Owners of mid-sized gardens want a lawn that is kept short without their help and without a boundary wire dug in round the beds. A consumer garden brand wants to sell them a wire-free robotic lawn mower that finds its way by RTK satellite positioning. It will have the mower made under contract, so the looks must carry the brand and service must need only hand tools. It is a premium product: cost matters, but less than reliability and quiet work.

The mower lives outdoors all season, in sun, rain and grass juice, and is hosed down. The owner sets the cutting height without reaching underneath, and anyone must be able to stop the mower by hand. It must notice obstacles and being lifted. It charges itself at the brand's existing dock. IEC 60335-2-107 applies.

The maker is a plastics moulder and assembler. Its moulds can have side slides but no unscrewing cores, and assembly is by hand.

| Need | Target or limit |
|---|---|
| Volume | 20,000 a year |
| Lawn | 2,000 m², mown over within four 12-hour days |
| Cutting width | at least 180 mm |
| Cutting height | at least 35 to 50 mm |
| Humps passed without scalping | 10 mm |
| Slope | 35% |
| Length, width, height | at most 750, 550, 350 mm |
| Mass | at most 14 kg |
| Supply | 18 V, 72 W mean, 1 h per charge |
| Protection | IP45 |
| Cutter stops after stop or lift | within 2 s |
| Branch pushing on any outer part | 50 N |
| Dock | two contacts on the mower's right, 80 mm apart, 161 mm above ground, 20 V, 1.5 A |

# The design

**What the lawn and the slope ask**

I plan for 12 kg, or 118 N. On a 35% slope gravity pulls back with 118 × 0.33 = 39 N, and I allow 11 N for rolling in grass, so the wheels must push 50 N. At 0.43 m/s and a 200 mm cut the mower covers 0.43 × 0.2 × 3600 = 310 m² an hour. With a quarter lost to overlap and turns, that is about 230 m² per charge.

**Two driven wheels and two casters**

Four driven wheels would grip better, but two more gearmotors add 1.1 kg before their housings, and the wheels scrub the turf in every turn. I drive two rear wheels and steer by their difference in speed. Two casters carry the nose.

The wheels are 230 mm across, so each needs 50 × 0.115 / 2 = 2.9 N m on the slope. Its drive gives 3.2 N m continuously and 6.5 N m at peak. I estimate the centre of mass at 130 mm ahead of the axle, which leaves about 80 N on the drive wheels uphill. They then need a grip coefficient of about 0.6, hence the deep lugs and studs.

**Keeping the motors off the axle line**

A motor in line with each wheel is the simplest drive. Here it would fill the height from 94 to 136 mm, where the battery bay (roof at 111 mm) and the main board (120 mm) lie. Moving the battery forward would take weight off the drive wheels. So each 42 mm gearmotor lies across the tub, 60 mm ahead of the axle, and drives through a gear case, the pod.

A 20-tooth sintered pinion drives a 76-tooth PA6-GF30 gear of module 1.25. With the 27:1 planetary stages that makes 102.6:1. Peak tooth force is 6.5 / 0.0475 = 137 N, or roughly 32 MPa at the root of an 8 mm wide tooth.

The 12 mm stainless shaft runs in two 6001 bearings. With three times the mower's weight on one wheel, 23.5 mm outside the outer bearing's centre, bending is 350 × 23.5 / 170 = 48 MPa. Sintered stainless hubs are moulded into gear and wheel, so that steel and not plastic takes the shaft's flat.

**A light cutter that gives way**

A rigid steel bar, 200 × 40 × 2 mm, would store about 17 J at 2,700 rpm and pass a stone's blow to the spindle. Three swinging blades of about 3 g store 0.9 J each and fold back. They pivot 75 mm from the centre and reach 100 mm. The 50 W motor turns the disc directly with 0.18 N m, so there is no belt or gear to make noise.

**Height and humps from one linkage**

A vertical slide could carry the motor, but its guides would have to stay free through 45 mm of travel. I hang the motor cup on two parallel acetal arms, 75 mm long, on 8 mm pins. The disc stays level and moves at most 6 mm fore and aft.

A small gearmotor turns an M8 screw, whose nut raises a lever. The lower arm only rests on the lever, so the unit can float up about 15 mm at any height. The thread's lead angle is 3.2°, so it holds without current.

The unit weighs about 10 N. The balance spring takes off 0.45 N/mm × 25 mm × 0.40 = 4.5 N at middle height, which lets the guard's sides ride over a hump. The lift is rated at 50 N against less than 10 N needed. A thin EPDM bellows closes the moving gap between cup and tub.

**One dry box, with the battery outside it**

The PP-GF30 tub and the PC-ABS lid hold every board but the receiver's, and shelter the motors. A 4 mm sponge cord is squeezed to 2.6 mm between them. It pushes back with 0.3 N/mm over about 1.46 m, or 20 N for each of the 22 screws. The battery bay opens downward under its own hatch and gasket, so a battery change leaves the lid closed. The covers are ASA, for the sun, and carry the colours without sealing anything.

The receiver stands highest, over the rear deck, for a clear sky. It locks with a 40° twist and one screw. Its plug is mated first, on a looped lead that takes the twist.

**Touch, lift and stop**

The bumper hangs on four rubber mounts and moves 6 mm. Two magnets on it are read through the tub's wall. At full speed the mower carries ½ × 12 × 0.43² = 1.1 J, which would take about 185 N to absorb in 6 mm, so the bumper senses a touch rather than cushioning it.

Each caster stem drops 10 mm when the nose is lifted. Both down cut the disc's drive; one alone does not, or every dip would stop the mowing. The stop button has two magnets and two sensing channels, either of which disables all three brushless drives. These motors are then shorted as brakes.

**Processes at 20,000 a year**

This volume pays for injection moulds with plain slides. Bearing seats are cored small and bored, and the float arms are reamed, because moulded holes would not hold the fits. The lift nut is tapped, since the moulds cannot unscrew. Blades and flat plates are stamped, drive pinions and drive hubs sintered, wheel shafts turned. Motors, bearings, shaft seals, battery and antenna are bought.

**Leads, assembly and service**

Leads along the tub's sides lie in notches of its floor ribs. The cutting motor's lead leaves through a notch in the cup and has a slack loop. Charging and rain-sensor leads pass the lid in grommets.

The tub is built up first: pods, casters, bellows, cutting unit, boards. Then come seal and lid, covers, bumper and rear guard, and after them disc, battery, wheels and receiver. A blade comes off with one screw from below, a wheel with one nut.

**Check against the brief**

- Volume: the processes suit 20,000 a year, but mould cycle times and assembly hours are still to be worked out.
- Lawn: met on paper, if a charge lasts its hour; three charges in 12 hours give about 700 m², so 2,000 m² takes three days.
- Cutting width: met, 200 mm.
- Cutting height: met, 30 to 60 mm, set from the keypad on top.
- Humps: to be tested. Even at the 30 mm cut a 10 mm hump stays 20 mm below the blades, so its grass is cut shorter but not to the soil. For higher humps the float rises at least 14 mm at every height, but the guard is open at the front, so a narrow one reaches the blades before it lifts the unit; that needs a runner on the guard ahead of the disc.
- Slope: at 12 kg the torque is enough on paper, 2.9 of 3.2 N m, for up to 16 N of rolling drag. Each kilogram that the brakes and dropping wheels add takes 9.81 × 0.33 = 3 N of that, so the torque must be worked out again with their mass; the drag and the grip on wet grass are to be tested. Standing still on the slope is missed without the brakes.
- Size: met, about 647 × 470 × 302 mm.
- Mass: met as drawn, 12 kg; the brakes and dropping wheels may add 2 kg at most.
- Supply: 18 V met, and the hour met on paper at 72 W. Ten cells of 2 Ah would hold 72 Wh, exactly 1 h with no reserve for ageing, so I use cells of 2.5 Ah: 18 V × 5 Ah = 90 Wh, still 72 Wh at 80% capacity. That is the hour with nothing over, so the mean load must be measured with the wheel brakes' current in it.
- IP45: to be tested.
- Cutter stop: estimated at 1.4 s after the button or a lifted nose, to be tested; missed when only the rear or one side is lifted.
- Branch: on the receiver, 50 N puts about 75 N on its two central screws. Even on one, that is 75 / (π × 3 × 3.6) = 2.2 MPa of shear in the ASA round the thread, against about 20 MPa, so they hold; other parts to be tested.
- Dock: contacts met, 80 mm apart and 161 mm high. A full charge is met on paper: five cells in series go from about 15 V empty to 21 V full, more than the dock's 20 V, so a converter on the main board steps it down at first and up at the end. I allow 5% for its loss, which leaves 28.5 of 30 W; the hour's 72 Wh then takes 2.5 h, nearer 3 h with the taper.
- IEC 60335-2-107: missed as drawn, since a lift by the rear goes unnoticed; the rest is to be tested.
- Quiet work and reliability: not shown; noise must be measured, and the life of gears and bearings worked out.
- Sun and grass juice: to be tested; the outer PP parts still need a UV-stabilised grade.
- Hand tools: enough for blades, wheels and battery, which screws and nuts hold; other repairs are to be tried.
- Cost: not costed.

Two weak spots weigh most. Lifting by the rear handle leaves the casters loaded, so the lift sensors don't notice it and the disc keeps turning. The drive wheels must drop and be sensed as the casters are, and any two wheels down must cut the disc's drive; the pods' mounting and seals, the fenders screwed to them and the battery's plug bay, 4 mm under the motors, have to be worked out anew. And there is no friction brake: on a slope a shorted motor lets the mower creep. Each gearmotor needs a spring-applied brake, which adds length, mass and a steady current while it is released; the battery's socket and lead between the motors must make way.

The model that follows has neither the rear lift sensing nor the brakes yet, and both hold up its release.

design.py (build123d, millimetres) builds the pieces and their assembly, and ends with product, the parts list, where each made piece names the folder of its shop programs. Its other words: bodies: what moves as one, the first standing still; joins: how the copies of a body hold; joints: a tree, each at 0 in the pose drawn; stops: copies that meet at the end of a range; loops: pins that close a linkage; couples: gears, screws, belts and cables; rolls: how it runs on the floor; springs: their two ends; cables: drawn only; order: each copy with the way it comes from, and how far; show: about six seconds of the product at work; along: threaded on before the wire is fixed; slings: cloth or cord fast to two bodies; yearly: how many are made in a year; spec: the ratings, loads, sizes and flows of such a product; drives: what moves each axis; tools: tool points with their payload. Part 1 of 4:

FILE: design.py
"""Wire-free RTK robotic lawn mower. x forward, y left, z up, origin on the ground under the rear axle."""
import math
from functools import cache

from build123d import *


# ---------------------------------------------------------------- Axes
AXLE_Z = 115
DISC_X = 206
CUT_LOW, CUT_Z, CUT_HIGH = 30, 45, 60  # drawn at the middle height
FLOAT = 15
CASTER_X, CASTER_Y, CASTER_TRAIL, CASTER_R = 338, 138, 18, 41
CASTER_DROP = 10
BUMP_TRAVEL, STOP_TRAVEL = 6, 4
RECEIVER_X = -4

# ---------------------------------------------------------------- Mouldings and their screws
WALL, COVER_WALL = 3, 2.5
DRAFT, PIN_DRAFT = 1, 0.6
BOSS, PILOT, CLEAR, HEAD_ROOM = 8, 3.2, 4.5, 8.6  # 4 mm thread-forming screws
SMALL_BOSS, SMALL_PILOT, SMALL_CLEAR = 6.4, 2.4, 3.4  # 3 mm thread-forming screws
BOARD = 1.6

# ---------------------------------------------------------------- Drive wheels (z is the distance from the mower's middle)
TREAD_IN, TREAD_OUT, HUB_FACE = 174, 229, 235
TREAD_R, CROWN_R, LUG_R, RIM_R, CENTRE_R, DISH_R = 103, 106, 113.5, 92.2, 89, 75
TREAD_SIDE = 3
LUGS, LUG_BASE, LUG_TIP, LUG_DEPTH = 13, 19, 12, 8
STUD_ROWS, STUD_BASE, STUD_TIP = (195, 208), 16, 10
SPOKES, SPOKE_WIDTH, SPOKE_DRAFT, FORK_R, FORK_ANGLE, DISH_Z, PLATE_Z = 5, 4, 12, 32, 42, 219, 227.5
CAP_R, SEAT_Z, NUT_Z = 18, 205, 218
BACK_R, BACK_EDGE, PRY_NOTCH, PRY_ANGLE = 63, CENTRE_R - 0.7, (5, 14), 18
BACK_SCREW_R, BACK_SCREWS, BACK_SCREW_FROM = 70, 3, 12

# ---------------------------------------------------------------- Pods
POD_IN, POD_OUT, POD_R = 120, 168, 58
POD_PLAN = [(96, 30, 12), (62, POD_R, 20), (-POD_R, POD_R, POD_R - 1)]
FENDER_SCREWS, FENDER_COLLAR = [(-3, 142), (-3, 157), (11, 142)], (12.6, 3)

# ---------------------------------------------------------------- Top cover: facets by three corners each, left side
SHOULDER_TOP = [(170, 55, 221.5), (266, 55, 221.5), (266, 116, 225.5)]
SHOULDER_SIDE = [(170, 116, 225.5), (266, 116, 225.5), (266, 166, 188)]
SHOULDER_FRONT = [(266, 116, 225.5), (276, 55, 221.5), (273, 143, 203)]
REAR_SLOPE = [(171, 0, 224), (171, 116, 224), (56, 116, 184)]
SHELF = [(288, 50, 208.5), (272, 143, 203), (314, 143, 201)]
FLANK = [(170, 166, 188), (266, 166, 188), (266, 194, 156)]
SIDE_WALL = [(170, 194, 157), (266, 194, 157), (266, 194.6, 129)]
ARCH_WALL = [(115, 170, 180), (140, 194, 180), (139, 194.6, 90)]
ARCH_PANEL = [(104, 90), (131, 90), (130, 146), (122, 152), (106, 156)]
POD_SIDE = [(45, 169, 185), (115, 169, 185), (115, 169.6, 160)]
COVER_REAR = [(45, 0, 180), (45, 160, 180), (44.5, 160, 170)]
CONSOLE_TOP = [(170, 0, 222), (276, 0, 222), (276, 55, 222)]
CONSOLE_SIDE = [(170, 55, 222), (276, 55, 222), (276, 65, 202)]
CONSOLE_FRONT = [(277, 0, 222), (277, 55, 222), (288, 55, 208)]
COVER_FOOT, COVER_SKIRT, ARCH_FOOT = AXLE_Z + POD_R + 1, 129, 90
HOOD_EDGE = [(288.5, 0), (288.5, 52), (314.5, 144), (296, 166), (165, 166)]  # the hood's rear edge and the top of its wing
VENTS, VENT_X, VENT_PITCH, VENT_WIDTH = 4, 198, 16, 7
SEAM_X, SEAM_Y, SEAM = 160, 145, 1.2

# ---------------------------------------------------------------- Hood: x, crown height, crease y and z, lower edge y and z
HOOD_ROWS = [(125, 216, 148, 214, 212, 141.3), (240, 214, 151, 210.5, 212, 141.3), (288, 210, 155, 204.5, 212, 141.3), (320, 206.5, 157, 200, 212.5, 141.3), (350, 200, 152, 190.5, 211, 141),
             (380, 190.5, 143, 180, 198, 141), (410, 177.5, 131, 167, 170, 140.5), (440, 160.5, 116, 150, 134, 139), (465, 142.5, 104, 131, 120, 121), (480, 129, 98, 117, 114, 107)]
HOOD_PLAN = [(466, 0, 900), (461, 101, 45), (379, 204, 70), (120, 200)]
HOOD_FOOT = 135
WING_TIP = [(165, 196), (135, 177)]
WING_RIGHT = [(165, 150), (197, 177), (319, 177), (353, 146), (385, 139), (425, HOOD_FOOT)]
WING_LEFT = [(177, 139), (340, 139), (425, HOOD_FOOT)]
BROW = [[(200, 172, 189.5), (315, 172, 189.5), (315, 195, 186)], [(200, 195, 186), (315, 195, 186), (315, 199, 177)], [(194, 172, 187), (203, 195, 186), (172, 196.5, 160)],
        [(324, 172, 187), (314, 195, 186), (346, 197, 160)]]
RAIN_AT, RAIN_SIZE, RAIN_Z = (224, 180), (27, 19), 167

# ---------------------------------------------------------------- Rear deck
DECK_FOOT, DECK_TOP, DECK_STEP, WELL_Z = 172, 224.5, 73, 200
DECK_FACETS = [[(DECK_STEP, 0, 223.7), (DECK_STEP, 80, 223.7), (-65, 80, 219.5)], [(-60, 85, 220), (-68, 94, 199), (DECK_STEP, 92.5, 222)], [(-68, 94, 199), (DECK_STEP, 94, 199), (-68, 95, DECK_FOOT)],
               [(-97, 0, 197), (-97, 60, 197), (-77, 60, 219)], [(-97, 60, 197), (-68, 94, 199), (-58, 86, 220)], [(-97, 0, 197), (-97, 60, 197), (-99, 60, DECK_FOOT)],
               [(-97, 60, 197), (-68, 94, 199), (-99, 61, DECK_FOOT)]]
DECK_NOSE = [(153, 72, 3), (134, 94.5, 3), (DECK_STEP, 94.5)]
WELL_PLAN = [(60, 57, 3), (-34, 57, 8), (-56, 45, 8), (-125, 45)]
DECK_GROOVES, GROOVE_WIDTH, GROOVE_DEPTH, NOTCH_WIDTH = [(66.5, 57), (78, 71.5)], 4.5, 2.4, 7  # y at the front and at the rear
CONSOLE_PLAN, KEYPAD_Z = [(226, 52, 8), (97, 52, 8)], 225
POWER_AT, POWER_SIZE = (119, 68), (36, 22)
STOP_X, STOP_SIZE, STOP_TOP = 252, (38, 82), 235

# ---------------------------------------------------------------- Handle, rear pads, fenders
HANDLE_PLAN = [(45, 102), (-120, 102, 9), (-154, 68, 9)]
HANDLE_FOOT, HANDLE_SEAM, CHEEK_FOOT, CHEEK_SEAM, TRAY_Z = 143, 156, 112, -85, 166
HANDLE_TRAY, HANDLE_HOLE = [(-100, 62, 4), (-124, 68, 6), (-138, 55, 6)], [(-107, 54, 5), (-133, 54, 5)]
HANDLE_SCREWS, HANDLE_FRONT_SCREWS, HANDLE_WELL = [(-100, 78), (-100, -78)], [(4, 66), (4, -66)], HEAD_ROOM + 0.3
PAD_Y, PAD_WIDTH = 176, 92
PAD_PROFILE = [(-135, 121), (-149, 121), (-153, 116), (-151, 92), (-144, 74), (-135, 64), (-120, 62), (-133.5, 84)]
FENDER_R, FENDER_IN, FENDER_OUT, FENDER_ARC = 134, 178, 221, (-3, 47)
FENDER_WEB = [(88, 112, 197), (21, 138, 180), (22, 163, 246)]

# ---------------------------------------------------------------- Bumper and skirt
BUMPER_PLAN = [(494, 0, 900), (489, 104, 45), (390, 229, 80), (129, 235)]
BUMPER_END, BUMPER_FOOT, BUMPER_CREASE, BUMPER_TOP, BUMPER_WIDTH, NOSE_DROP = 129, 55, 114, 128, 30, 11
SKIRT_TOP, SKIRT_END, SKIRT_ARCH = 104, [(202, 50), (203, 77), (231, 104)], [(430, 55), (439, 75), (448, 82), (490, 77)]
TEETH, TOOTH_FOOT, TOOTH_WIDTH = (-133, -88, -44, 0, 44, 88, 133), 48, 28

# ---------------------------------------------------------------- Charging contacts
CONTACT_X, CONTACT_PITCH, CONTACT_Z, CONTACT_TIP = 255, 80, 161, 224
HOLDER_SIZE, HOLDER_Y = (122, 22), 195
PROW_AT, PROW_SIZE = -14, (6.8, 5)

# ---------------------------------------------------------------- Receiver (z above the ground)
RECEIVER_R, CAP_FOOT, CAP_RIM, CAP_TOP = 87, 273, 286, 302
NECK_R, NECK_TOP_R, NECK_FOOT, NECK_KNEE, NECK_TOP = 55.5, 70, 206.5, 237, 276
LAMP_R, LAMP_ANGLES = 61, (160, 180, 200)
LOCK_R, LOCK_TOP = 61, 211

# ================================================================ Sketches and features
def tan(degrees):
    return math.tan(math.radians(degrees))


def polar(r, degrees, about=(0, 0)):
    return about[0] + r * math.cos(math.radians(degrees)), about[1] + r * math.sin(math.radians(degrees))


def both(half):
    """The corners of the left side, front to rear, and those of the right side after them."""
    return [*half, *[(p[0], -p[1], *p[2:]) for p in reversed(half) if p[1]]]


def oblong(x, y, length, width, r):
    return [(x + a * length / 2, y + b * width / 2, r) for a, b in ((1, 1), (-1, 1), (-1, -1), (1, -1))]


def outline(corners, inset=0, shrink=0):
    """A sketch on XY through corners (x, y) or (x, y, radius), moved in by inset. Radii that a further shrink would use up are left sharp."""
    if sum(a[0] * b[1] - a[1] * b[0] for a, b in zip(corners, [*corners[1:], corners[0]])) < 0:
        corners = corners[::-1]
    points, ends, edges = [Vector(*c[:2]) for c in corners], [], []
    for k, corner in enumerate(corners):
        come, go = (points[k] - points[k - 1]).normalized(), (points[(k + 1) % len(points)] - points[k]).normalized()
        turn = math.atan2(come.cross(go).Z, come.dot(go))
        inward, convex = Vector(-come.Y - go.Y, come.X + go.X).normalized(), math.copysign(1, turn)
        at, r = points[k] + inward * (inset / math.cos(turn / 2)), corner[2] - convex * inset if corner[2:] else 0
        r = r if min(r, r - convex * shrink) > 0.2 else 0
        run = r * abs(math.tan(turn / 2))
        ends.append((r, at - come * run, at + inward * convex * (r / math.cos(turn / 2) - r), at + go * run))
    for (r, start, middle, end), following in zip(ends, ends[1:] + ends[:1]):
        edges += [Edge.make_three_point_arc(start, middle, end)] if r else []
        edges.append(Edge.make_line(end, following[1]))
    return Face(Wire(edges))


def block(corners, z0, z1, draft=DRAFT, inset=0):
    """The outline at z0, extruded up or down to z1 and narrowing by the draft."""
    high = abs(z1 - z0)
    solid = Solid.extrude(outline(corners, inset, high * tan(draft)), (0, 0, high))
    if draft:
        solid = solid.draft([f for f in solid.faces() if abs(f.normal_at().Z) < 0.5], Plane.XY, draft)
    return (solid if z1 > z0 else solid.mirror(Plane.XY)).moved(Pos(0, 0, z0))


def peg(at, d, z0, z1, draft=PIN_DRAFT):
    """A boss or core pin, d across at z0 and narrowing toward z1."""
    plane, high = Plane((*at[:2], z0), x_dir=(1, 0, 0), z_dir=(0, 0, z1 - z0)), abs(z1 - z0)
    return Solid.make_cone(d / 2, d / 2 - high * tan(draft), high, plane) if draft else Solid.make_cylinder(d / 2, high, plane)


def bore(at, d, z0, z1):
    return peg(at, d, z0, z1, 0)


def pilot(at, d, z0, z1):
    """A cored hole for a thread-forming screw, d across at half its depth."""
    return peg(at, d + abs(z1 - z0) * tan(PIN_DRAFT), z0, z1)


def screw_boss(at, root, tip, mouth=None):
    """A boss for a 4 mm thread-forming screw, cored down to its root."""
    return peg(at, BOSS + 0.5, root, tip) - peg(at, PILOT + 0.1, mouth or tip, root)


def brick(x0, x1, y0, y1, z0, z1):
    return Solid.make_box(abs(x1 - x0), abs(y1 - y0), abs(z1 - z0), Plane((min(x0, x1), min(y0, y1), min(z0, z1))))


def rib(a, b, thick, z0, z1, draft=PIN_DRAFT):
    """A wall from a to b, rooted at z0."""
    a, b = Vector(*a), Vector(*b)
    side = Vector(a.Y - b.Y, b.X - a.X).normalized() * (thick / 2)
    return block([(p.X, p.Y) for p in (a - side, b - side, b + side, a + side)], z0, z1, draft)


def across(corners, y0, y1):
    """A side profile (x, z), extruded from y0 to y1."""
    return Solid.extrude(Plane.XZ.offset(-y0) * outline(corners), (0, y1 - y0, 0))


def turned(corners, at=(0, 0)):
    """A profile (r, z), revolved about the upright through at."""
    return Solid.revolve(Plane.XZ * outline(corners), 360, Axis.Z).moved(Pos(*at))


def facet(corners, inside, inset=0, side=1):
    """The plane through three corners, facing away from the point inside and moved in by inset (times a fourth entry)."""
    a, b, c = (Vector(x, side * y, z) for x, y, z in corners[:3])
    out = (b - a).cross(c - a).normalized()
    out *= math.copysign(1, out.dot(a - Vector(inside[0], side * inside[1], inside[2])))
    return Plane(a - out * (inset * (corners[3] if corners[3:] else 1)), z_dir=out)


def faceted(facets, inside, inset=0, floor=60):
    """The body round the point inside that the facets and their mirror images bound, down to the floor."""
    solid = brick(-200, 520, -260, 260, floor, 320)
    for corners in facets:
        for side in (1, -1):
            solid = solid.split(facet(corners, inside, inset, side), Keep.BOTTOM)
    return solid


def mirrored(*solids):
    return [*solids, *[s.mirror(Plane.XZ) for s in solids]]


def pairs(*points):
    return [(p[0], side * p[1], *p[2:]) for p in points for side in (1, -1)]


def ring(solids, count, start=0):
    return [s.moved(Rot(0, 0, start + 360 * k / count)) for k in range(count) for s in solids]


def join(*solids):
    add(list(solids))


def cut(*solids):
    add(list(solids), mode=Mode.SUBTRACT)


ALONG_Y = Rot(-90, 0, 0)  # a piece's z along +y, its y downward
ALONG_MINUS_Y = Rot(90, 0, 0)
ALONG_X = Rot(0, 90, 0)
DOWN = Rot(180, 0, 0)


# ================================================================ Drive wheel
SHAFT_D, SHAFT_FLAT = 12, 4.5
DRIVE_HUB_LONG, DRIVE_HUB_HEX, DRIVE_HUB_END, DRIVE_HUB_R = NUT_Z - SEAT_Z, 21, (16.6, 2.5), 14.6  # the plastic round it reaches to the last
BACK_SCREW_AT = [polar(BACK_SCREW_R, BACK_SCREW_FROM + 360 * k / BACK_SCREWS) for k in range(BACK_SCREWS)]
RIM_CREST, BACK_SEAT, KEY_R = 190, 204, 104.5
LUG_ROWS = [(TREAD_OUT, -1, STUD_ROWS[0], 90), (TREAD_IN, 1, STUD_ROWS[1], 90 + 180 / LUGS)]  # edge, way inward, its studs' row, first angle
WHEEL_PLATE = both([(-CAP_R - 3, 6.5), (-30, 11.5), (-DISH_R + 4, 8.3)])


def d_bore(d, flat, z0, z1):
    return bore((0, 0), d, z0, z1) - brick(flat, d, -d, d, z0, z1)


def drive_hub_body(z):
    """A hexagon with rounded corners between two round ends."""
    d, end = DRIVE_HUB_END
    corners = [(*polar(DRIVE_HUB_HEX / math.sqrt(3), a), 2) for a in range(30, 360, 60)]
    return bore((0, 0), d, z, z + DRIVE_HUB_LONG) + block(corners, z + end, z + DRIVE_HUB_LONG - end, 0)


def make_drive_hub():
    """Moulded into each wheel and each wheel gear: it takes the shaft's flat and the nut's force."""
    with BuildPart() as part:
        join(drive_hub_body(0))
        cut(d_bore(SHAFT_D + 0.04, SHAFT_FLAT + 0.02, 0, DRIVE_HUB_LONG))
    return part.part


def tread_keys():
    """Keels on the rim key the tread and part it into thin cells; every third one reaches up into a stud."""
    back, side, keels = TREAD_IN + TREAD_SIDE, TREAD_OUT - TREAD_SIDE, []
    blade = rib((RIM_R - 3, 0), (KEY_R + 2, 0), 2.8, RIM_CREST, side) + rib((RIM_R - 3, 0), (KEY_R + 2, 0), 2.8, RIM_CREST, back)
    for top in (KEY_R, KEY_R - 3):
        keels.append(across([(RIM_R - 1, back + 1), (KEY_R - 5, back + 1), (top, RIM_CREST), (top - 0.3, 213), (KEY_R - 5, side - 1), (RIM_R - 1, side - 1)], -2, 2) & blade)
    return [keel for k, shape in enumerate([*keels, keels[1]]) for keel in ring([shape], 2 * LUGS, 90 + 60 * k / LUGS)]


def wheel_pockets(floor, wall=0):
    """The pockets in and between the five forked spokes. The one that holds the plate is shallow."""
    half = 180 / SPOKES
    fork, next_fork = (FORK_R, 0), polar(FORK_R, half)
    vee, field = both([polar(70, FORK_ANGLE, fork), fork]), both([polar(62, half - FORK_ANGLE, next_fork), next_fork, polar(12, half)])
    pocket = lambda plan, z, angle: block(plan, HUB_FACE, z, SPOKE_DRAFT, SPOKE_WIDTH / 2 - wall).moved(Rot(0, 0, angle))
    return [*[pocket(vee, floor, 2 * half * k) for k in range(SPOKES)], *[pocket(field, floor if k else PLATE_Z - wall, 180 + 2 * half * k) for k in range(SPOKES)]]


def make_wheel_centre():
    """The rim is open at the back and has no undercut, so that steel bears it from inside while the tread is moulded on."""
    face, side, back = TREAD_OUT + 0.5, TREAD_OUT - TREAD_SIDE, TREAD_IN + TREAD_SIDE
    with BuildPart() as part:
        join(turned([(RIM_R, RIM_CREST), (RIM_R - 0.5, side), (CENTRE_R, side), (CENTRE_R - 0.35, face, 0.4), (DISH_R, face + 1.5, 2), (DISH_R - 7, DISH_Z, 6), (CAP_R + 0.3, DISH_Z), (CAP_R, HUB_FACE - 2),
                     (CAP_R - 2.5, HUB_FACE - 2), (CAP_R - 2.8, NUT_Z - 0.5), (0, NUT_Z - 0.5), (0, SEAT_Z + 0.5), (DRIVE_HUB_R - 0.2, SEAT_Z + 0.5),
                     (DRIVE_HUB_R, DISH_Z - WALL - 1), (CAP_R, DISH_Z - WALL - 1), (CAP_R + 2, DISH_Z - WALL), (DISH_R - 5.2, DISH_Z - WALL, 9),
                     (DISH_R + 1.8, face - 1.7, 1), (CENTRE_R - 3.2, face - WALL), (CENTRE_R - 2.9, side - WALL), (CENTRE_R - 0.5, side - WALL - 2), (CENTRE_R, back), (RIM_R - 0.2, back)]), *tread_keys())
        # five forked spokes, cored from behind, and the plate between one pair
        dish = turned([(CAP_R - 1.5, DISH_Z - 1), (DISH_R - 6.3, DISH_Z - 1), (DISH_R + 1.2, face), (DISH_R + 1.2, face + 1.3), (CAP_R + 0.4, HUB_FACE - 0.5), (CAP_R + 0.4, HUB_FACE - 2.5), (CAP_R - 1.5, HUB_FACE - 2.5)])
        join(*(dish - wheel_pockets(DISH_Z - 2)).solids(), block(WHEEL_PLATE, PLATE_Z - 1, face + 0.5))
        behind = turned([(CAP_R + 2.5, DISH_Z - WALL - 0.5), (DISH_R + 1.5, DISH_Z - WALL - 0.5), (DISH_R + 1, face - 2), (CAP_R + 2.8, face)])
        cut(*(behind - wheel_pockets(DISH_Z - WALL - 2, 2.4)).solids(), block(WHEEL_PLATE, PLATE_Z - 3, face - 2.2, inset=2.5))
        # hub ribs and screw bosses
        dish_face = turned([(0, DISH_Z - 1), (DISH_R - 6, DISH_Z - 1), (DISH_R + 1, face), (0, face)])
        hub_rib = across([(13, SEAT_Z + 1), (22, SEAT_Z + 1), (46, DISH_Z - WALL), (46, DISH_Z - 1), (CAP_R, DISH_Z - 1), (CAP_R, NUT_Z - 1), (13, NUT_Z - 1)], -1.5, 1.5) & rib((0, 0), (50, 0), 2.4, DISH_Z, SEAT_Z)
        join(*ring([hub_rib], SPOKES, 180)[1:])
        join(*[peg(at, BOSS + 0.3, DISH_Z - 0.5, BACK_SEAT) + peg(at, BOSS + 0.3, DISH_Z - 0.5, face - 2) - dish_face for at in BACK_SCREW_AT])
        cut(*[pilot(at, PILOT, BACK_SEAT, DISH_Z - 1) for at in BACK_SCREW_AT], drive_hub_body(SEAT_Z))
    return part.part


def pry_notch(wall=0):
    return block(oblong(CENTRE_R, 0, 2 * PRY_NOTCH[0], PRY_NOTCH[1], 0.5), TREAD_IN, TREAD_IN + 4 + wall, inset=-wall).moved(Rot(0, 0, PRY_ANGLE))


def make_wheel_back():
    """A cover that goes in after the tread is moulded, with a notch to pry it out by."""
    edge, top = BACK_EDGE, DISH_Z - WALL - 0.3
    with BuildPart() as part:
        join(turned([(edge, TREAD_IN), (edge - 0.2, TREAD_IN + 12), (edge - 2.5, TREAD_IN + 12), (edge - 2.8, TREAD_IN + WALL), (BACK_R + 2.8, TREAD_IN + WALL, 1), (BACK_R + 1.8, top), (BACK_R - 1, top), (BACK_R, TREAD_IN, 2)]))
        join(*[peg(at, HEAD_ROOM + 4.4, TREAD_IN + 1, BACK_SEAT) for at in BACK_SCREW_AT], pry_notch(2.2) & bore((0, 0), 2 * edge - 1, TREAD_IN, BACK_SEAT))
        cut(*[peg(at, HEAD_ROOM + 0.6, TREAD_IN, BACK_SEAT - WALL) for at in BACK_SCREW_AT], pry_notch())
        cut(*[bore(at, CLEAR, TREAD_IN, BACK_SEAT) for at in BACK_SCREW_AT])
    return part.part


def between_lugs():
    """The ring between the two rows of lugs, whose inner faces slope."""
    reach, flare = 180, 9
    return turned([(TREAD_R - 3, TREAD_IN + LUG_DEPTH), (reach, TREAD_IN + LUG_DEPTH - flare), (reach, TREAD_OUT - LUG_DEPTH + flare), (TREAD_R - 3, TREAD_OUT - LUG_DEPTH)])


def make_tread():
    inner, outer, middle = TREAD_IN + TREAD_SIDE, TREAD_OUT - TREAD_SIDE, (TREAD_IN + TREAD_OUT) / 2
    with BuildPart() as part:
        with BuildSketch(Plane.XZ):
            with BuildLine():
                Polyline((TREAD_R, TREAD_IN), (CENTRE_R + 0.1, TREAD_IN), (CENTRE_R, inner), (RIM_R - 0.2, inner), (RIM_R, RIM_CREST), (RIM_R - 0.5, outer), (CENTRE_R, outer), (CENTRE_R - 0.3, TREAD_OUT), (TREAD_R, TREAD_OUT))
                ThreePointArc((TREAD_R, TREAD_OUT), (CROWN_R, middle), (TREAD_R, TREAD_IN))
            make_face()
        revolve(axis=Axis.Z)
        root = TREAD_R - 1.5
        for edge, way, row, start in LUG_ROWS:
            lug = block(both([(LUG_R, LUG_TIP / 2), (root, LUG_BASE / 2 + 0.5)]), edge + way * LUG_DEPTH, edge + way * 0.2, 2) - between_lugs().rotate(Axis.Z, 180)
            stud = turned([(0, root), (STUD_BASE / 2 + 1, root), (STUD_TIP / 2, AXLE_Z, 1.5), (0, AXLE_Z)]).moved(Pos(0, 0, row) * ALONG_X)
            join(*ring([lug, stud], LUGS, start))
        cut(*tread_keys())
    return part.part


def make_hub_cap():
    """A soft plug; its bead is squeezed in the hub."""
    with BuildPart() as part:
        join(turned([(0, HUB_FACE), (CAP_R - 0.1, HUB_FACE, 1), (CAP_R, HUB_FACE - 2), (CAP_R - 2.5, HUB_FACE - 2), (CAP_R - 2.6, HUB_FACE - 5), (CAP_R - 2.2, HUB_FACE - 6), (CAP_R - 2.9, HUB_FACE - 9),
                     (CAP_R - 4.5, HUB_FACE - 9), (CAP_R - 4.6, HUB_FACE - 2), (0, HUB_FACE - 2)]))
    return part.part


# ================================================================ Top cover
COVER_SCREWS = pairs((142, 170), (290, 170))
WING_SCREWS, HOOD_SCREWS, NOSE_SCREWS = pairs((192, 174)), pairs((365, 152)), pairs((398, 28))
RIM_Z = 160
LID_Z = RIM_Z + WALL
CONTACT_AT = [CONTACT_X - CONTACT_PITCH / 2, CONTACT_X + CONTACT_PITCH / 2]
HOLDER_PLACE = Pos(0, -HOLDER_Y, CONTACT_Z) * Rot(90 - PIN_DRAFT, 0, 0)


@cache
def cover_body(inset=0):
    """The top cover's outer body, or the room inset within it."""
    floor, inside = 70 - inset, (200, 0, 150)
    common = [REAR_SLOPE, SHOULDER_SIDE, COVER_REAR]
    front = faceted([*common, SHELF, FLANK, SIDE_WALL, ARCH_WALL], inside, inset, floor)
    rear = faceted([*common, SHELF, FLANK, POD_SIDE], inside, inset, floor)
    console = faceted([REAR_SLOPE, COVER_REAR, CONSOLE_TOP, CONSOLE_SIDE, CONSOLE_FRONT], inside, inset, 190)
    shoulder = faceted([*common, FLANK, POD_SIDE], inside, inset, 190).split(facet(SHOULDER_TOP, inside, inset), Keep.BOTTOM).split(facet(SHOULDER_FRONT, inside, inset), Keep.BOTTOM)
    panel = block([(192, -160), (192, -HOLDER_Y), (318, -HOLDER_Y), (318, -160)], CONTACT_Z - 40, CONTACT_Z + 12 - inset, PIN_DRAFT, inset - 40 * tan(PIN_DRAFT))
    return front.fuse(rear, console, panel, *mirrored(shoulder.split(Plane.XZ.offset(-40), Keep.BOTTOM))).clean()


def cover_trim():
    """What is cut away below the cover's lower edge."""
    under = [(10, 40), (10, COVER_FOOT), (100, COVER_FOOT), (103, ARCH_FOOT), (139, ARCH_FOOT), (143, COVER_SKIRT), (328, COVER_SKIRT), (338, HOOD_FOOT), (400, HOOD_FOOT), (400, 40)]
    return across(under, -240, 240)


def cover_front():
    """What lies ahead of the cover, under the hood: only the foot of each side wall runs on."""
    edge = [(x - 0.6, y) for x, y in HOOD_EDGE[1:4]]
    return block(both([(530, 230), (318, 230), (318, 180), (300, 176), *edge[::-1]]), 240, 146, PIN_DRAFT, -0.4) + block(oblong(460, 0, 200, 480, 0), 147, 30, 2)


def cover_side_holes(reach=1):
    """Windows for the contacts' tails and holes for the holder's screws, through the right wall."""
    holes = [block(oblong(x - 3, 0, 9, 7, 2), reach, -5, 0) for x in CONTACT_AT] + [bore((x + 7, 0), SMALL_CLEAR, reach, -5) for x in CONTACT_AT]
    return [h.moved(Pos(0, -HOLDER_Y, CONTACT_Z) * ALONG_MINUS_Y) for h in holes]


def cover_flutes(wall=0):
    floor = Plane((0, 105, 225), z_dir=(0, 0.47, 1)).offset(-wall)
    return mirrored(*[block(oblong(VENT_X + k * VENT_PITCH, 122, VENT_WIDTH + 2.4, 44, 0), 228, 197, 6, -wall).split(floor, Keep.TOP) for k in range(VENTS)])


def make_top_cover():
    with BuildPart() as part:
        join(cover_body(), *mirrored(faceted([POD_SIDE[:2] + [(115, 240, 185)], ARCH_WALL], (200, 0, 150), -0.7) & across(ARCH_PANEL, 165, 200)))
        # four flutes over each shoulder, with the wall carried round them
        cut(cover_body(COVER_WALL) - cover_flutes(2))
        cut(*cover_flutes())
        # seams round the shoulder panels
        seam = [(SEAM_X, 96), (SEAM_X, 122), (190, SEAM_Y), (316, SEAM_Y)]
        lines = [rib(a, b, SEAM + 0.5, 230, 195) for a, b in zip(seam, seam[1:])] + [rib((SEAM_X, 56), (SEAM_X, 97), SEAM + 0.5, 230, 195), rib((SEAM_X, 56), (287, 56), SEAM + 0.3, 230, 200)]
        cut(*mirrored(*(lines[0].fuse(*lines[1:]) - cover_body(0.6)).solids()))
        join(*[screw_boss(at, 186, LID_Z) & cover_body(1) for at in COVER_SCREWS])
        cut(cover_trim(), cover_front(), *cover_windows())
        cut(*cover_side_holes())
    return part.part


def cover_windows():
    """Openings for the console, the stop button, the wings' bosses and the rain sensor."""
    return [block(both([(150, 72, 3), (132, 90, 3), (20, 90)]), 230, 165, inset=-1), block(both(CONSOLE_PLAN), 230, 200, inset=-0.9), block(oblong(STOP_X, 0, *STOP_SIZE, 15), 224, 214, inset=-0.6),
            *[peg(at, BOSS + 3, 195, 165) for at in WING_SCREWS], block(oblong(*RAIN_AT, *RAIN_SIZE, 8), 190, 162, inset=-3.2)]


# ================================================================ Hood
def between(rows, x):
    """The row at x, on a smooth curve through the given rows."""
    k = max(i for i in range(len(rows) - 1) if rows[i][0] <= max(x, rows[0][0]))
    a, b, before, after = rows[k], rows[k + 1], rows[max(k - 1, 0)], rows[min(k + 2, len(rows) - 1)]
    h, t = b[0] - a[0], (x - a[0]) / (b[0] - a[0])
    return [(1 + 2 * t) * (1 - t) ** 2 * a[i] + t * t * (3 - 2 * t) * b[i] + h * t * (1 - t) * ((1 - t) * (b[i] - before[i]) / (b[0] - before[0]) - t * (after[i] - a[i]) / (after[0] - a[0])) for i in range(1, len(a))]


def hood_point(x, s):
    """A point of the hood's left half: s runs from the crown (0) to the crease (1) and down the flank (2)."""
    crown, crease_y, crease_z, edge_y, edge_z = between(HOOD_ROWS, x)
    flank = Vector(0, edge_y - crease_y, edge_z - crease_z).normalized()
    on_top = lambda y: Vector(x, y, crown - (crown - crease_z) * (y / crease_y) ** 2)
    a, b, c = on_top(crease_y - 14), Vector(x, crease_y, crease_z), Vector(x, crease_y, crease_z) + flank * 11
    if s <= 0.8:
        return on_top((crease_y - 14) * s / 0.8)
    t = (s - 0.8) / 0.4
    return a * (1 - t) ** 2 + b * (2 * t * (1 - t)) + c * t * t if s < 1.2 else c + flank * (84 * (s - 1.2) / 0.8)


@cache
def hood_loft(inset=0):
    steps, sections = (0, 0.25, 0.5, 0.68, 0.8, 0.9, 1, 1.1, 1.2, 1.3, 1.5, 1.75, 2), []
    for k in range(25):
        x, half = HOOD_ROWS[0][0] + (HOOD_ROWS[-1][0] - HOOD_ROWS[0][0]) * k / 24, []
        for s in steps:
            p = hood_point(x, s)
            half.append(p - (hood_point(x + 0.1, s) - p).cross(hood_point(x, s + 0.001) - hood_point(x, s - 0.001)).normalized() * inset)
        points = [Vector(p.X, -p.Y, p.Z) for p in half[:0:-1]] + half
        run = (0, 42, 84, 114, 134, 140, 146, 152, 158, 168, 189, 215, 242)
        sections.append(Edge.make_spline(points, parameters=[242 - r for r in run[:0:-1]] + [242 + r for r in run]))
    skin = Shell.make_loft([Wire([s]) for s in sections]).face()
    return Solid.extrude(skin, (0, 0, -130 - inset))


@cache
def hood_body(inset=0):
    dome = hood_loft(inset) & block(both(HOOD_PLAN), 128 - inset, 230, 2, inset - 0.2)
    brow = faceted([*BROW, [(0, -199.2, 177), (9, -199.2, 177), (0, -199.8, 150)]], (260, 180, 170), inset, 140) & brick(140, 380, -230, -168 + inset, 130, 230)
    return dome.fuse(brow.fillet(8 - inset, [e for e in brow.edges() if e.center().Y < -180 and e.center().Z > 165 and e.length > 8 and min(v.Z for v in e.vertices()) > 176]))


def hood_trim():
    """What is cut away below the hood's lower edge."""
    edge = lambda wing: [(90, 90), (90, WING_TIP[1][1]), WING_TIP[1], *[(x, z, 7) for x, z in wing], (520, HOOD_FOOT), (520, 90)]
    return [across(edge(WING_RIGHT), -240, 0), across(edge(WING_LEFT), 0, 240)]


def hood_rear():
    """What lies behind the hood, where the top cover shows."""
    return block(both([*[(x, y, 3) for x, y in HOOD_EDGE[1:]], (136, 182), (100, 182)]), 230, 150, PIN_DRAFT, -0.4)


def rain_well(inset=0):
    return block(oblong(*RAIN_AT, *RAIN_SIZE, 8), 195, RAIN_Z - inset, inset=-inset)


def make_hood():
    bosses = [screw_boss(at, 190, LID_Z) for at in WING_SCREWS + HOOD_SCREWS + NOSE_SCREWS]
    with BuildPart() as part:
        join(hood_body())
        cut(hood_body(COVER_WALL) - [rain_well(COVER_WALL), *bosses], *[trim - bosses for trim in hood_trim()], hood_rear())
        cut(rain_well(), bore(RAIN_AT, 6, RAIN_Z - COVER_WALL, RAIN_Z))
    return part.part


# ================================================================ Rear deck
SOCKET_SCREWS = [polar(47, a, (RECEIVER_X, 0)) for a in (40, 140, 220, 320)]
LOCK_AT = (RECEIVER_X - LOCK_R, 0)


@cache
def deck_body(inset=0):
    """The deck's outer body, or the room inset within it; the ribbed facets are thicker."""
    thick = 1.65 if inset == COVER_WALL else 1
    facets = [[*f, thick] if k in (0, 3, 4) else f for k, f in enumerate(DECK_FACETS)]
    rear = faceted([*facets, [(80, 0, 0), (80, 9, 0), (80, 0, 9)]], (0, 0, 190), inset, 160 - inset)
    nose = block(both(DECK_NOSE), 160 - inset, DECK_TOP - inset, 0.7, inset - 0.4)
    return rear.fuse(nose) - deck_well(inset)


def deck_well(inset=0):
    return block(both(WELL_PLAN), 230, WELL_Z - inset, 4, -2.1 - inset)


def deck_trim():
    """The deck stands on the handle, and its nose on the top cover's slope."""
    (x1, _, z1), _, (x0, _, z0) = REAR_SLOPE
    slope = lambda x: z0 + (x - x0) * (z1 - z0) / (x1 - x0) + 0.4
    return across([(-120, 140), (-120, DECK_FOOT), (43, DECK_FOOT), (43.5, slope(43.5)), (165, slope(165)), (165, 140)], -110, 110)


def deck_windows():
    return [block(both(CONSOLE_PLAN), 230, 205, inset=-0.8), block(oblong(*POWER_AT, *POWER_SIZE, 6), 226, 218, inset=-0.3), peg((RECEIVER_X, 0), 81, WELL_Z + 1, WELL_Z - 4)]


def deck_notches(inset=0):
    """The grooves deepen toward the rear, so that three ribs stand on each corner."""
    floor = facet([(-96, 0, 199), (-96, 9, 199), (-54, 0, 211)], (0, 0, 100), inset)
    return mirrored(*[block(oblong(-80, y, 54, NOTCH_WIDTH, 0), 222, 190, 4, -inset - 0.2).split(floor, Keep.TOP) for _, y in DECK_GROOVES])


def make_deck():
    with BuildPart() as part:
        join(deck_body())
        cut(deck_body(COVER_WALL) - deck_notches(2.2), *deck_notches())
        for front, rear in DECK_GROOVES:
            path = [(DECK_STEP - 0.5, front), (-34, front), (-54, rear), (-60, rear)]
            groove = block([(x, y + GROOVE_WIDTH / 2) for x, y in path] + [(x, y - GROOVE_WIDTH / 2) for x, y in path[::-1]], 228, 210, 1.2, -0.3)
            cut(*mirrored(*(groove - deck_body(GROOVE_DEPTH)).solids()))
        join(peg(LOCK_AT, 10, WELL_Z - 1, WELL_Z - 11))
        cut(deck_trim(), *deck_windows(), bore(LOCK_AT, 5, WELL_Z, WELL_Z - 11), *[bore(at, CLEAR, WELL_Z, WELL_Z - 4) for at in SOCKET_SCREWS])
    return part.part


# ================================================================ Handle
def handle_body(inset=0):
    plan = both([(HANDLE_PLAN[0][0] + 3 * inset, *HANDLE_PLAN[0][1:]), *HANDLE_PLAN[1:]])
    upper = block(plan, HANDLE_SEAM - 1, DECK_FOOT - inset, 1.5, inset + 0.8) & block(plan, DECK_FOOT - 8, DECK_FOOT, 35, inset * 1.2 - 2.2).fuse(brick(-170, 70, -110, 110, 140, DECK_FOOT - 7))
    lower = block(plan, CHEEK_FOOT - 5 - inset, HANDLE_SEAM, 0.6, inset - 0.4)
    return upper.fuse(lower) - handle_hole(inset)


def handle_hole(inset=0):
    return [block(both(HANDLE_TRAY), DECK_FOOT + 1, TRAY_Z - inset, 20, -inset - 1), block(both(HANDLE_HOLE), DECK_FOOT, 130, 1.5, -inset - 0.5)]


def handle_trim():
    return across([(-180, 80), (-180, HANDLE_FOOT), (-92, HANDLE_FOOT), (-80, CHEEK_FOOT), (24, CHEEK_FOOT), (27, 150), (70, 150), (70, 80)], -130, 130)


def handle_window():
    return block(both([(60, 57), (-70, 57, 8)]), DECK_FOOT + 1, 165)


def make_handle():
    with BuildPart() as part:
        join(handle_body() - block(oblong(HANDLE_PLAN[0][0] + 17, 0, 40, 240, 0), 180, 90, PIN_DRAFT))
        ribs = [rib((-160, y), (-134, y), 2, DECK_FOOT, HANDLE_FOOT + 2) for y in (-42, -14, 14, 42)]
        wells = [peg(at, HEAD_ROOM + 4.6, DECK_FOOT, RIM_Z) for at in HANDLE_SCREWS]
        cut(handle_body(WALL) - (ribs + wells))
        cut(handle_trim(), handle_window(), *[peg(at, HANDLE_WELL, DECK_FOOT, LID_Z) for at in HANDLE_SCREWS])
        cut(*[bore(at, CLEAR, DECK_FOOT, RIM_Z) for at in HANDLE_SCREWS + HANDLE_FRONT_SCREWS])
        # room for the stub of the deck's gate
        cut(block(oblong(HANDLE_TRAY[0][0] + 2, 0, 8, 12, 1), DECK_FOOT, DECK_FOOT - 0.6))
        # the seam between the grip and each cheek
        side = HANDLE_PLAN[0][1]
        cut(*mirrored(rib((CHEEK_SEAM, side - 12), (CHEEK_SEAM, side + 2), SEAM + 0.8, DECK_FOOT + 1, CHEEK_FOOT) - handle_body(0.6)))
    return part.part


SCREW_CAP_BEAD = -2.5


def make_screw_cap():
    """A soft plug that closes a screw's well flush with the handle."""
    r = HANDLE_WELL / 2
    with BuildPart() as part:
        join(turned([(0, 0), (r - 0.1, 0), (r + 0.2, SCREW_CAP_BEAD), (r - 0.4, -5), (r - 1.5, -5), (r - 1.6, -1.5), (0, -1.5)]))
    return part.part


# ================================================================ Bumper and skirt
SKIRT_SCREWS = pairs((250, 219), (368, 207), (474, 66))
APRON_Z, APRON_EDGE = 112, [(390.6, 102, 28), (348, 160.6, 28), (150, 160.6, 6)]  # its edge meets the tub's wall just past the travel
POSTS = pairs((165, 176, APRON_Z), (403, 62, APRON_Z))
POST_HIGH, POST_FOOT = 22, 6
BUMP_MAGNETS = pairs((402, 45))
STOP_PEG = (404, 0)


def drop(x):
    """How far the ring has sunk toward the nose."""
    return NOSE_DROP * max((x - 340) / (BUMPER_PLAN[0][0] - 340), 0) ** 1.4


@cache
def bumper_path():
    """Places along the ring from its right end to its left, each with the way inward."""
    wire = Wire([e for e in outline(both([*BUMPER_PLAN[:-1], (BUMPER_END - 8, BUMPER_PLAN[-1][1])])).edges() if e.center().X > BUMPER_END])
    places = [(wire.position_at(k / 60), wire.tangent_at(k / 60)) for k in range(61)]
    places = places if places[0][0].Y < 0 else [(p, -t) for p, t in places[::-1]]
    return [(p, Vector(-t.Y, t.X)) for p, t in places]


def band(section):
    """A section (inset, z) swept round the ring; what lies above the skirt's arch sinks toward the nose."""
    rails = [[p + inward * d + Vector(0, 0, z - drop(p.X) * min(max((z - BUMPER_FOOT) / (SKIRT_TOP - BUMPER_FOOT), 0), 1)) for p, inward in bumper_path()] for d, z in section]
    edges = [Edge.make_spline(rail, parameters=list(range(len(rail)))) for rail in rails]
    faces = [Face.make_surface_from_curves(a, b) for a, b in zip(edges, edges[1:] + edges[:1])]
    return Solid(Shell(faces + [Face(Wire.make_polygon([rail[k] for rail in rails])) for k in (0, -1)])).fix()


def skirt_field():
    """The side profile that the red skirt fills."""
    top = [(x, SKIRT_TOP - drop(x)) for x in (340, 400, 450, 520)]
    return across([(SKIRT_END[0][0] - 1, 20), *[(x, z, 8) for x, z in SKIRT_END[1:]], *[(x, z, 300) for x, z in top[:-1]], top[-1], (520, 20)], -270, 270)


def skirt_lug_z(x):
    return SKIRT_TOP - drop(x) - WALL - 0.4


def bumper_end(inset=0):
    """What is cut away behind the ring's sloping ends, and the wedge that draws each end in above its foot."""
    slope = [(80, 20), (BUMPER_END - 1, 20), (BUMPER_END + 1, 80), (153, 115), (184, BUMPER_TOP + 1), (184, 150), (80, 150)]
    wedge = brick(100, 215, 200, 250, 50, 140)
    for corners in ([(190, 233.2, 84), (130, 228, 86), (190, 232.2, 116)], [(190, 233.2, 84), (130, 228, 86), (130, 234.6, 70)]):
        wedge = wedge.split(facet(corners, (170, 200, 60), inset), Keep.TOP)
    return [Solid.extrude(Plane.XZ.offset(270) * outline(slope, -inset), (0, 540, 0)), *mirrored(wedge)]


def bumper_room():
    """The channel under the ring, and the room below its apron."""
    inner = BUMPER_WIDTH - WALL
    channel = band([(WALL - 0.1, BUMPER_FOOT - 3), (4.4, SKIRT_TOP), (4.6, BUMPER_CREASE - 2.2), (inner - 0.6, BUMPER_TOP - WALL), (inner, BUMPER_TOP - WALL), (inner + 1.6, BUMPER_FOOT - 3)])
    return channel.fuse(block(both(BUMPER_PLAN), BUMPER_FOOT - 3, APRON_Z - WALL, inset=20)) - bumper_end(WALL)


def make_bumper():
    section = [(0, BUMPER_FOOT), (1.4, SKIRT_TOP), (1.5, BUMPER_CREASE - 2), (3.6, BUMPER_CREASE + 0.6), (BUMPER_WIDTH - 4, BUMPER_TOP), (BUMPER_WIDTH, BUMPER_TOP), (BUMPER_WIDTH + 1.6, BUMPER_FOOT)]
    with BuildPart() as part:
        join(band(section))
        # the apron that hangs on the rubber posts
        join(block(both([*BUMPER_PLAN[:-1], (APRON_EDGE[-1][0] - 29, BUMPER_PLAN[-1][1])]), APRON_Z - WALL, APRON_Z, 0, BUMPER_WIDTH - 1) - block(both([*APRON_EDGE[:2], (100, APRON_EDGE[1][1])]), APRON_Z - 5, APRON_Z + 1, 0))
        cut(bumper_room() - [screw_boss(at, BUMPER_TOP, 85, skirt_lug_z(at[0])) for at in SKIRT_SCREWS], skirt_field(), *bumper_end())
        join(*[peg(at, SMALL_BOSS + 0.3, APRON_Z - 1, APRON_Z - 9.5) for at in BUMP_MAGNETS])
        # holes for the posts' screws, and for a driver to reach the covers' screws
        cut(*[bore(at, CLEAR, APRON_Z, APRON_Z - WALL) for at in POSTS], *[bore(at, HEAD_ROOM, APRON_Z, APRON_Z - WALL) for at in COVER_SCREWS[2:] + WING_SCREWS + HOOD_SCREWS + NOSE_SCREWS])
        cut(*[pilot(at, SMALL_PILOT, APRON_Z, APRON_Z - 8) for at in BUMP_MAGNETS], bore(STOP_PEG, BOSS - 1.3 + 2 * BUMP_TRAVEL, APRON_Z, APRON_Z - WALL))
    return part.part


def skirt_arch():
    """What is cut away under the skirt's nose, where the teeth stand."""
    return across([(SKIRT_ARCH[0][0] - 8, 20), (SKIRT_ARCH[0][0] - 6, BUMPER_FOOT - 1), *[(x, z, 9) for x, z in SKIRT_ARCH[:-1]], SKIRT_ARCH[-1], (520, SKIRT_ARCH[-1][1]), (520, 20)], -270, 270)

def ring_place(y):
    """The place on the ring's front at y, with its x pointing outward."""
    (a, _), (b, _) = next((p, q) for p, q in zip(bumper_path(), bumper_path()[1:]) if p[0].Y <= y < q[0].Y)
    return Pos(a + (b - a) * ((y - a.Y) / (b.Y - a.Y))) * Rot(0, 0, math.degrees(math.atan2(a.X - b.X, b.Y - a.Y)))


def make_skirt():
    half, top = TOOTH_WIDTH / 2, SKIRT_TOP + 1
    vee = [(-2.3, 0), (-11, half), (-24, half), (-24, half - 3.8), (-13, half - 3.8), (-6.9, 0), (-13, 3.8 - half), (-24, 3.8 - half), (-24, -half), (-11, -half)]
    ramp = facet([(-2, 0, TOOTH_FOOT + 12), (-2, 9, TOOTH_FOOT + 12), (-14, 0, TOOTH_FOOT)], (-20, 0, 80))
    with BuildPart() as part:
        join(band([(0, BUMPER_FOOT), (1.4, SKIRT_TOP), (1.5, SKIRT_TOP + 4), (4.5, SKIRT_TOP + 4), (4.4, SKIRT_TOP), (WALL, BUMPER_FOOT)]),
             *[rib((-2.5, 0), (0.5, 0), 2.4, 74, SKIRT_TOP - NOSE_DROP - 1).moved(ring_place(y)) for y in TEETH if abs(y) < 50])
        cut(skirt_arch())
        lugs = []
        for x, y in SKIRT_SCREWS:
            p, inward = min(bumper_path(), key=lambda q: (q[0] - Vector(x, y)).length)
            reach = (Vector(x, y) - p).dot(inward) - 2.8
            lugs.append(block(oblong(reach / 2 - 3, 0, reach + 6, 20, 1), top, skirt_lug_z(x)).moved(Pos(x, y) * Rot(0, 0, math.degrees(math.atan2(-inward.Y, -inward.X)))))
        join(*lugs, *[block(vee, top, TOOTH_FOOT, PIN_DRAFT).split(ramp, Keep.BOTTOM).moved(ring_place(y)) for y in TEETH])
        add(skirt_field(), mode=Mode.INTERSECT)
        cut(*[bore(at, CLEAR, top, 85) for at in SKIRT_SCREWS])
    return part.part


# ================================================================ Fenders
FENDER_FOOT = AXLE_Z + POD_R


def fender_body(inset=0):
    """The left fender's blade and web, filled down toward the axle."""
    profile = [(40, 100), (FENDER_R - 16, 100), (FENDER_R + 0.5, FENDER_IN - 6, 120), (FENDER_R - 1, FENDER_OUT - 7, 12), (FENDER_R - 7, FENDER_OUT, 3.5), (40, FENDER_OUT + 6)]
    sector = Solid.revolve(Plane.XZ * outline(profile, inset), 160, Axis.Z).moved(Pos(0, 0, AXLE_Z) * ALONG_Y * Rot(0, 0, -170))
    return sector.split(facet(FENDER_WEB, (60, 200, 200), inset), Keep.BOTTOM)


def fender_trim():
    (x1, _, z1), _, (x0, _, z0) = REAR_SLOPE
    slope = lambda x: z0 + (x - x0) * (z1 - z0) / (x1 - x0) + 0.6
    under = across([(-60, 60), (-60, FENDER_FOOT), (42, FENDER_FOOT), (43, slope(43)), (140, slope(140)), (140, 60)], 80, 171.5)
    return [under, bore((0, 0), 2 * (FENDER_R - 9.5), 171.5, 250).moved(Pos(0, 0, AXLE_Z) * ALONG_Y)]


def fender_plan():
    tip = FENDER_R * math.sin(math.radians(FENDER_ARC[1]))
    rear = FENDER_R * math.sin(math.radians(FENDER_ARC[0]))
    return [(rear, FENDER_OUT + 4), (rear, FENDER_IN, 3), (6, FENDER_IN - 2, 8), (21, 163, 5), (21, 104), (tip - 10, 104), (tip - 1, 176, 30), (tip - 2, 200, 14), (tip - 26, FENDER_OUT + 4)]


FENDER_PLATE = [(-13, 103, 4), (42, 103), (42, 127.5), (20.9, 137.8), (19.5, 141), (19.5, 153.5), (12, 165, 4), (-13, 165, 8)]


def make_fender_left():
    with BuildPart() as part:
        join(fender_body())
        cut(fender_body(WALL), *fender_trim())
        add(block(fender_plan(), 165, 260, 0.6, -0.6), mode=Mode.INTERSECT)
        # the foot, with a seat for each screw on the pod's drafted top
        pod_top = Plane((0, POD_RIM, FENDER_FOOT), z_dir=(0, tan(DRAFT), 1))
        join(block(FENDER_PLATE, FENDER_FOOT, FENDER_FOOT + WALL), *[bore(at, BOSS, FENDER_FOOT + 1, FENDER_FOOT - 1).split(pod_top, Keep.TOP) for at in FENDER_SCREWS])
        # a collar round each screw's head
        (d, high), seat = FENDER_COLLAR, FENDER_FOOT + WALL
        join(*[peg(at, d, seat - 0.5, seat + high, 2) - peg(at, HEAD_ROOM + 0.3, seat + high, seat, 2) for at in FENDER_SCREWS])
        cut(*[bore(at, CLEAR, FENDER_FOOT - 1, seat) for at in FENDER_SCREWS])
    return part.part


def make_fender_right():
    with BuildPart() as part:
        join(make_fender_left().mirror(Plane.XZ))
    return part.part


# ================================================================ Rear bracket and pads
BRACKET_X, BRACKET_TOP, BRACKET_FOOT, PAD_SEAT = -103, 128, 72, -143
EAR_AT, EAR_Y, EAR_FOOT = (-52, 93.5), (87.2, 98.3), 98  # its wall and its edge
BRACKET_SCREWS = [*[(-92.5, y) for y in (-50, 0, 50)], *pairs(EAR_AT)]
PAD_SCREW_Y, PAD_SCREW_Z = 29, 96
BRACKET_ROOF, BRACKET_SOLE = [(84, BRACKET_TOP), (102, 112), (230, 112)], [(230, 89), (176, 89), (132, 84), (84, BRACKET_FOOT)]
BRACKET_FRONT = [(-85, 88), (-85, 138), (-104, 161), (-126, 171)]
BRACKET_BACK = [(-133, 212), (-133, 136), (-119, 128), (-121, 84), (-129, 79)]
FINS, PAD_SCREWS = (-76, -56, -34, -11, 11, 34, 56, 76), [(side * PAD_Y + y, PAD_SCREW_Z) for side in (-1, 1) for y in (-PAD_SCREW_Y, PAD_SCREW_Y)]


def lengthwise(corners, x0, x1, draft=DRAFT, inset=0):
    """An end view (y, z), extruded from x0 to x1 with draft."""
    return Plane.YZ * block(corners, x0, x1, draft, inset)


def end_view(half):
    return [*half, *[(-p[0], *p[1:]) for p in half[::-1]]]


def bracket_roof(inset=0):
    return lengthwise(end_view([*[(y, z - inset) for y, z in BRACKET_ROOF], (230, 40)]), -170, -60, 0)


def make_rear_bracket():
    (back, end), (_, root), *_ = BRACKET_BACK
    wall = lambda path: [rib(a, b, 3.4, BRACKET_TOP, BRACKET_FOOT - 1) for a, b in zip(path, path[1:])] + [peg(at, 3.9, BRACKET_TOP, BRACKET_FOOT - 1) for at in path[1:-1]]
    inside = lambda path, by: [(x + by, y) for x, y in path]
    fin = across([(BRACKET_X + 1, 74), (BRACKET_X + 1, 127), (-128.5, 127), (-128, 117), (-120, 96), (-108, 74)], -90, 90)
    with BuildPart() as part:
        join(block(both([*BRACKET_FRONT, (back + 5, end), *BRACKET_BACK]), BRACKET_TOP + 1, 100, PIN_DRAFT, -0.3) & bracket_roof())
        cut(bracket_roof(WALL))
        # walls under the roof: the cross beam, the arms' front and back, and the fins between the arms
        walls = [*wall([(BRACKET_X, -100), (BRACKET_X, 100)]), *mirrored(*wall([(BRACKET_X, 98), (-87.5, 112)]), *wall(inside([(-85, 110), *BRACKET_FRONT[1:], (-130, 172.5)], -2.4)), *wall([(BRACKET_X, 98), (-117.5, 127), (back + 2, root + 2)]),
                                                                         *wall([(back + 1.7, root + 1), (back + 1.7, end - 0.5)]))]
        join(*(walls[0].fuse(*walls[1:]) & lengthwise(end_view([*[(y, z - 1) for y, z in BRACKET_ROOF], *BRACKET_SOLE]), -170, -60, 0)).solids())
        # an ear on each side of the tub, for the second row of screws
        (wall_y, edge_y), tip, front = EAR_Y, EAR_AT[0] + 6, BRACKET_FRONT[0][0]
        side = across([(BRACKET_X, BRACKET_TOP - 4), (front - 2, BRACKET_TOP - 4), (front, BRACKET_TOP), (tip, BRACKET_TOP), (tip, BRACKET_TOP - 6), (front, EAR_FOOT), (BRACKET_X, EAR_FOOT)], 80, 95)
        join(*mirrored(rib((BRACKET_X, wall_y), (tip, wall_y), 3.4, BRACKET_TOP, EAR_FOOT) & side, block([(front + 1, wall_y), (tip, wall_y), (tip, edge_y, 5), (front + 22, edge_y, 8)], BRACKET_TOP - WALL, BRACKET_TOP)))
        join(*[rib((BRACKET_X + 1, y), (-135, y), 3, BRACKET_TOP, BRACKET_FOOT) & fin for y in FINS], *[Plane.YZ * peg(at, BOSS + 0.4, back + 2, PAD_SEAT) for at in PAD_SCREWS])
        cut(*[bore(at, CLEAR, BRACKET_TOP, BRACKET_TOP - WALL) for at in BRACKET_SCREWS], *[Plane.YZ * pilot(at, PILOT, PAD_SEAT, back + 1.5) for at in PAD_SCREWS])
    return part.part


def pad_body(inset=0):
    half = PAD_WIDTH / 2
    side = [(x, z, 5) for x, z in PAD_PROFILE[1:-2]]
    shape = Solid.extrude(Plane.XZ.offset(60) * outline([(-100, PAD_PROFILE[0][1] + 2), *side, (-100, PAD_PROFILE[-2][1] + 1)], inset), (0, 120, 0))
    return shape & lengthwise(end_view([(half + 1, 123, 9), (half + 1, 96, 20), (half - 14, 55)]), -105, -160, 2, inset)


def pad_front():
    return across([(PAD_PROFILE[0][0], 150), PAD_PROFILE[0], (*PAD_PROFILE[-1], 30), PAD_PROFILE[-2], (PAD_PROFILE[-2][0], 30), (-80, 30), (-80, 150)], -80, 80)


def pad_wells(inset=0):
    return [Plane.YZ * peg((y, PAD_SCREW_Z), HEAD_ROOM + 2 * inset, -155, PAD_SEAT - COVER_WALL + inset) for y in (-PAD_SCREW_Y, PAD_SCREW_Y)]


def make_pad():
    seats = [(y, PAD_SCREW_Z) for y in (-PAD_SCREW_Y, PAD_SCREW_Y)]
    with BuildPart() as part:
        join(pad_body())
        cut(pad_body(WALL) - pad_wells(COVER_WALL), pad_front())
        cut(lengthwise(oblong(0, PAD_SCREW_Z, 72, 8, 2), -156, -145, 5) - pad_body(1.2), *pad_wells(), *[Plane.YZ * bore(at, CLEAR, PAD_SEAT, PAD_SEAT - WALL) for at in seats])
    return part.part


# ================================================================ Receiver
CAP_ANGLES = (45, 135, 225, 315)
CAP_SCREWS = [polar(80, a) for a in CAP_ANGLES]
RTK_SCREWS, RTK_R, RTK_Z = [polar(57, a) for a in (30, 130, 230, 330)], 66, 277
ANTENNA_TAB_OUT, ANTENNA_TAB_PITCH = 21, 14  # three tabs on each side of the antenna's shield
ANTENNA_TABS = [polar(k * ANTENNA_TAB_PITCH, a + 90, polar(ANTENNA_TAB_OUT, a)) for a in range(0, 360, 90) for k in (-1, 0, 1)]
WING_AT, WING_R, WING_WIDTH, WING_THICK, TWIST = [(-16, 0), (16, 0)], 36, 14, 2, 40
WING_HOLE, WING_OUTLINE = 14, both([(WING_R - 0.5, WING_WIDTH / 2, 2), (18, WING_WIDTH / 2, 4), (0, 13.5, 12), (-18, WING_WIDTH / 2, 4), (0.5 - WING_R, WING_WIDTH / 2, 2)])
NECK_FLANGE, NECK_FLANGE_R = NECK_TOP + COVER_WALL, RECEIVER_R - COVER_WALL - 1.1
JACK_Z, PIGTAIL_R = 168, 25  # the plug is mated first, on a lead whose loop takes the bayonet's twist
CAP_SEAT_R, CAP_RIB, CAP_GUSSETS = 74.5, 1.8, 24  # the rib squeezes the O-ring radially on the neck's spigot; gussets brace it on the rim
AERIAL_Z, AERIAL_ARC, AERIAL_AT = (212, 232), 76, -60


def cap_body(inset=0):
    """The cap's outer body, or the room within it, into which the sealing rib hangs with its lead-in."""
    r, foot = CAP_SEAT_R, NECK_FLANGE + 0.1
    with BuildPart() as part:
        with BuildSketch(Plane.XZ):
            with BuildLine():
                edge = (RECEIVER_R - 3.5 - inset * 0.6, CAP_RIM + 1.5 - inset * 0.85)
                Polyline((0, CAP_TOP - inset), (0, CAP_FOOT - inset), (RECEIVER_R - inset, CAP_FOOT - inset), (RECEIVER_R - 0.6 - inset, CAP_RIM - 2.5 - inset * 0.2))
                TangentArc((RECEIVER_R - 0.6 - inset, CAP_RIM - 2.5 - inset * 0.2), edge, tangent=(-0.05, 1))
                TangentArc((0, CAP_TOP - inset), edge, tangent=(1, 0))
            make_face()
            if inset:
                add(outline([(r + 0.7, foot), (r + CAP_RIB - 0.2, foot), (r + CAP_RIB, CAP_TOP), (r - 0.2, CAP_TOP), (r, foot + 0.9)]), mode=Mode.SUBTRACT)
        revolve(axis=Axis.Z)
    return part.solid()
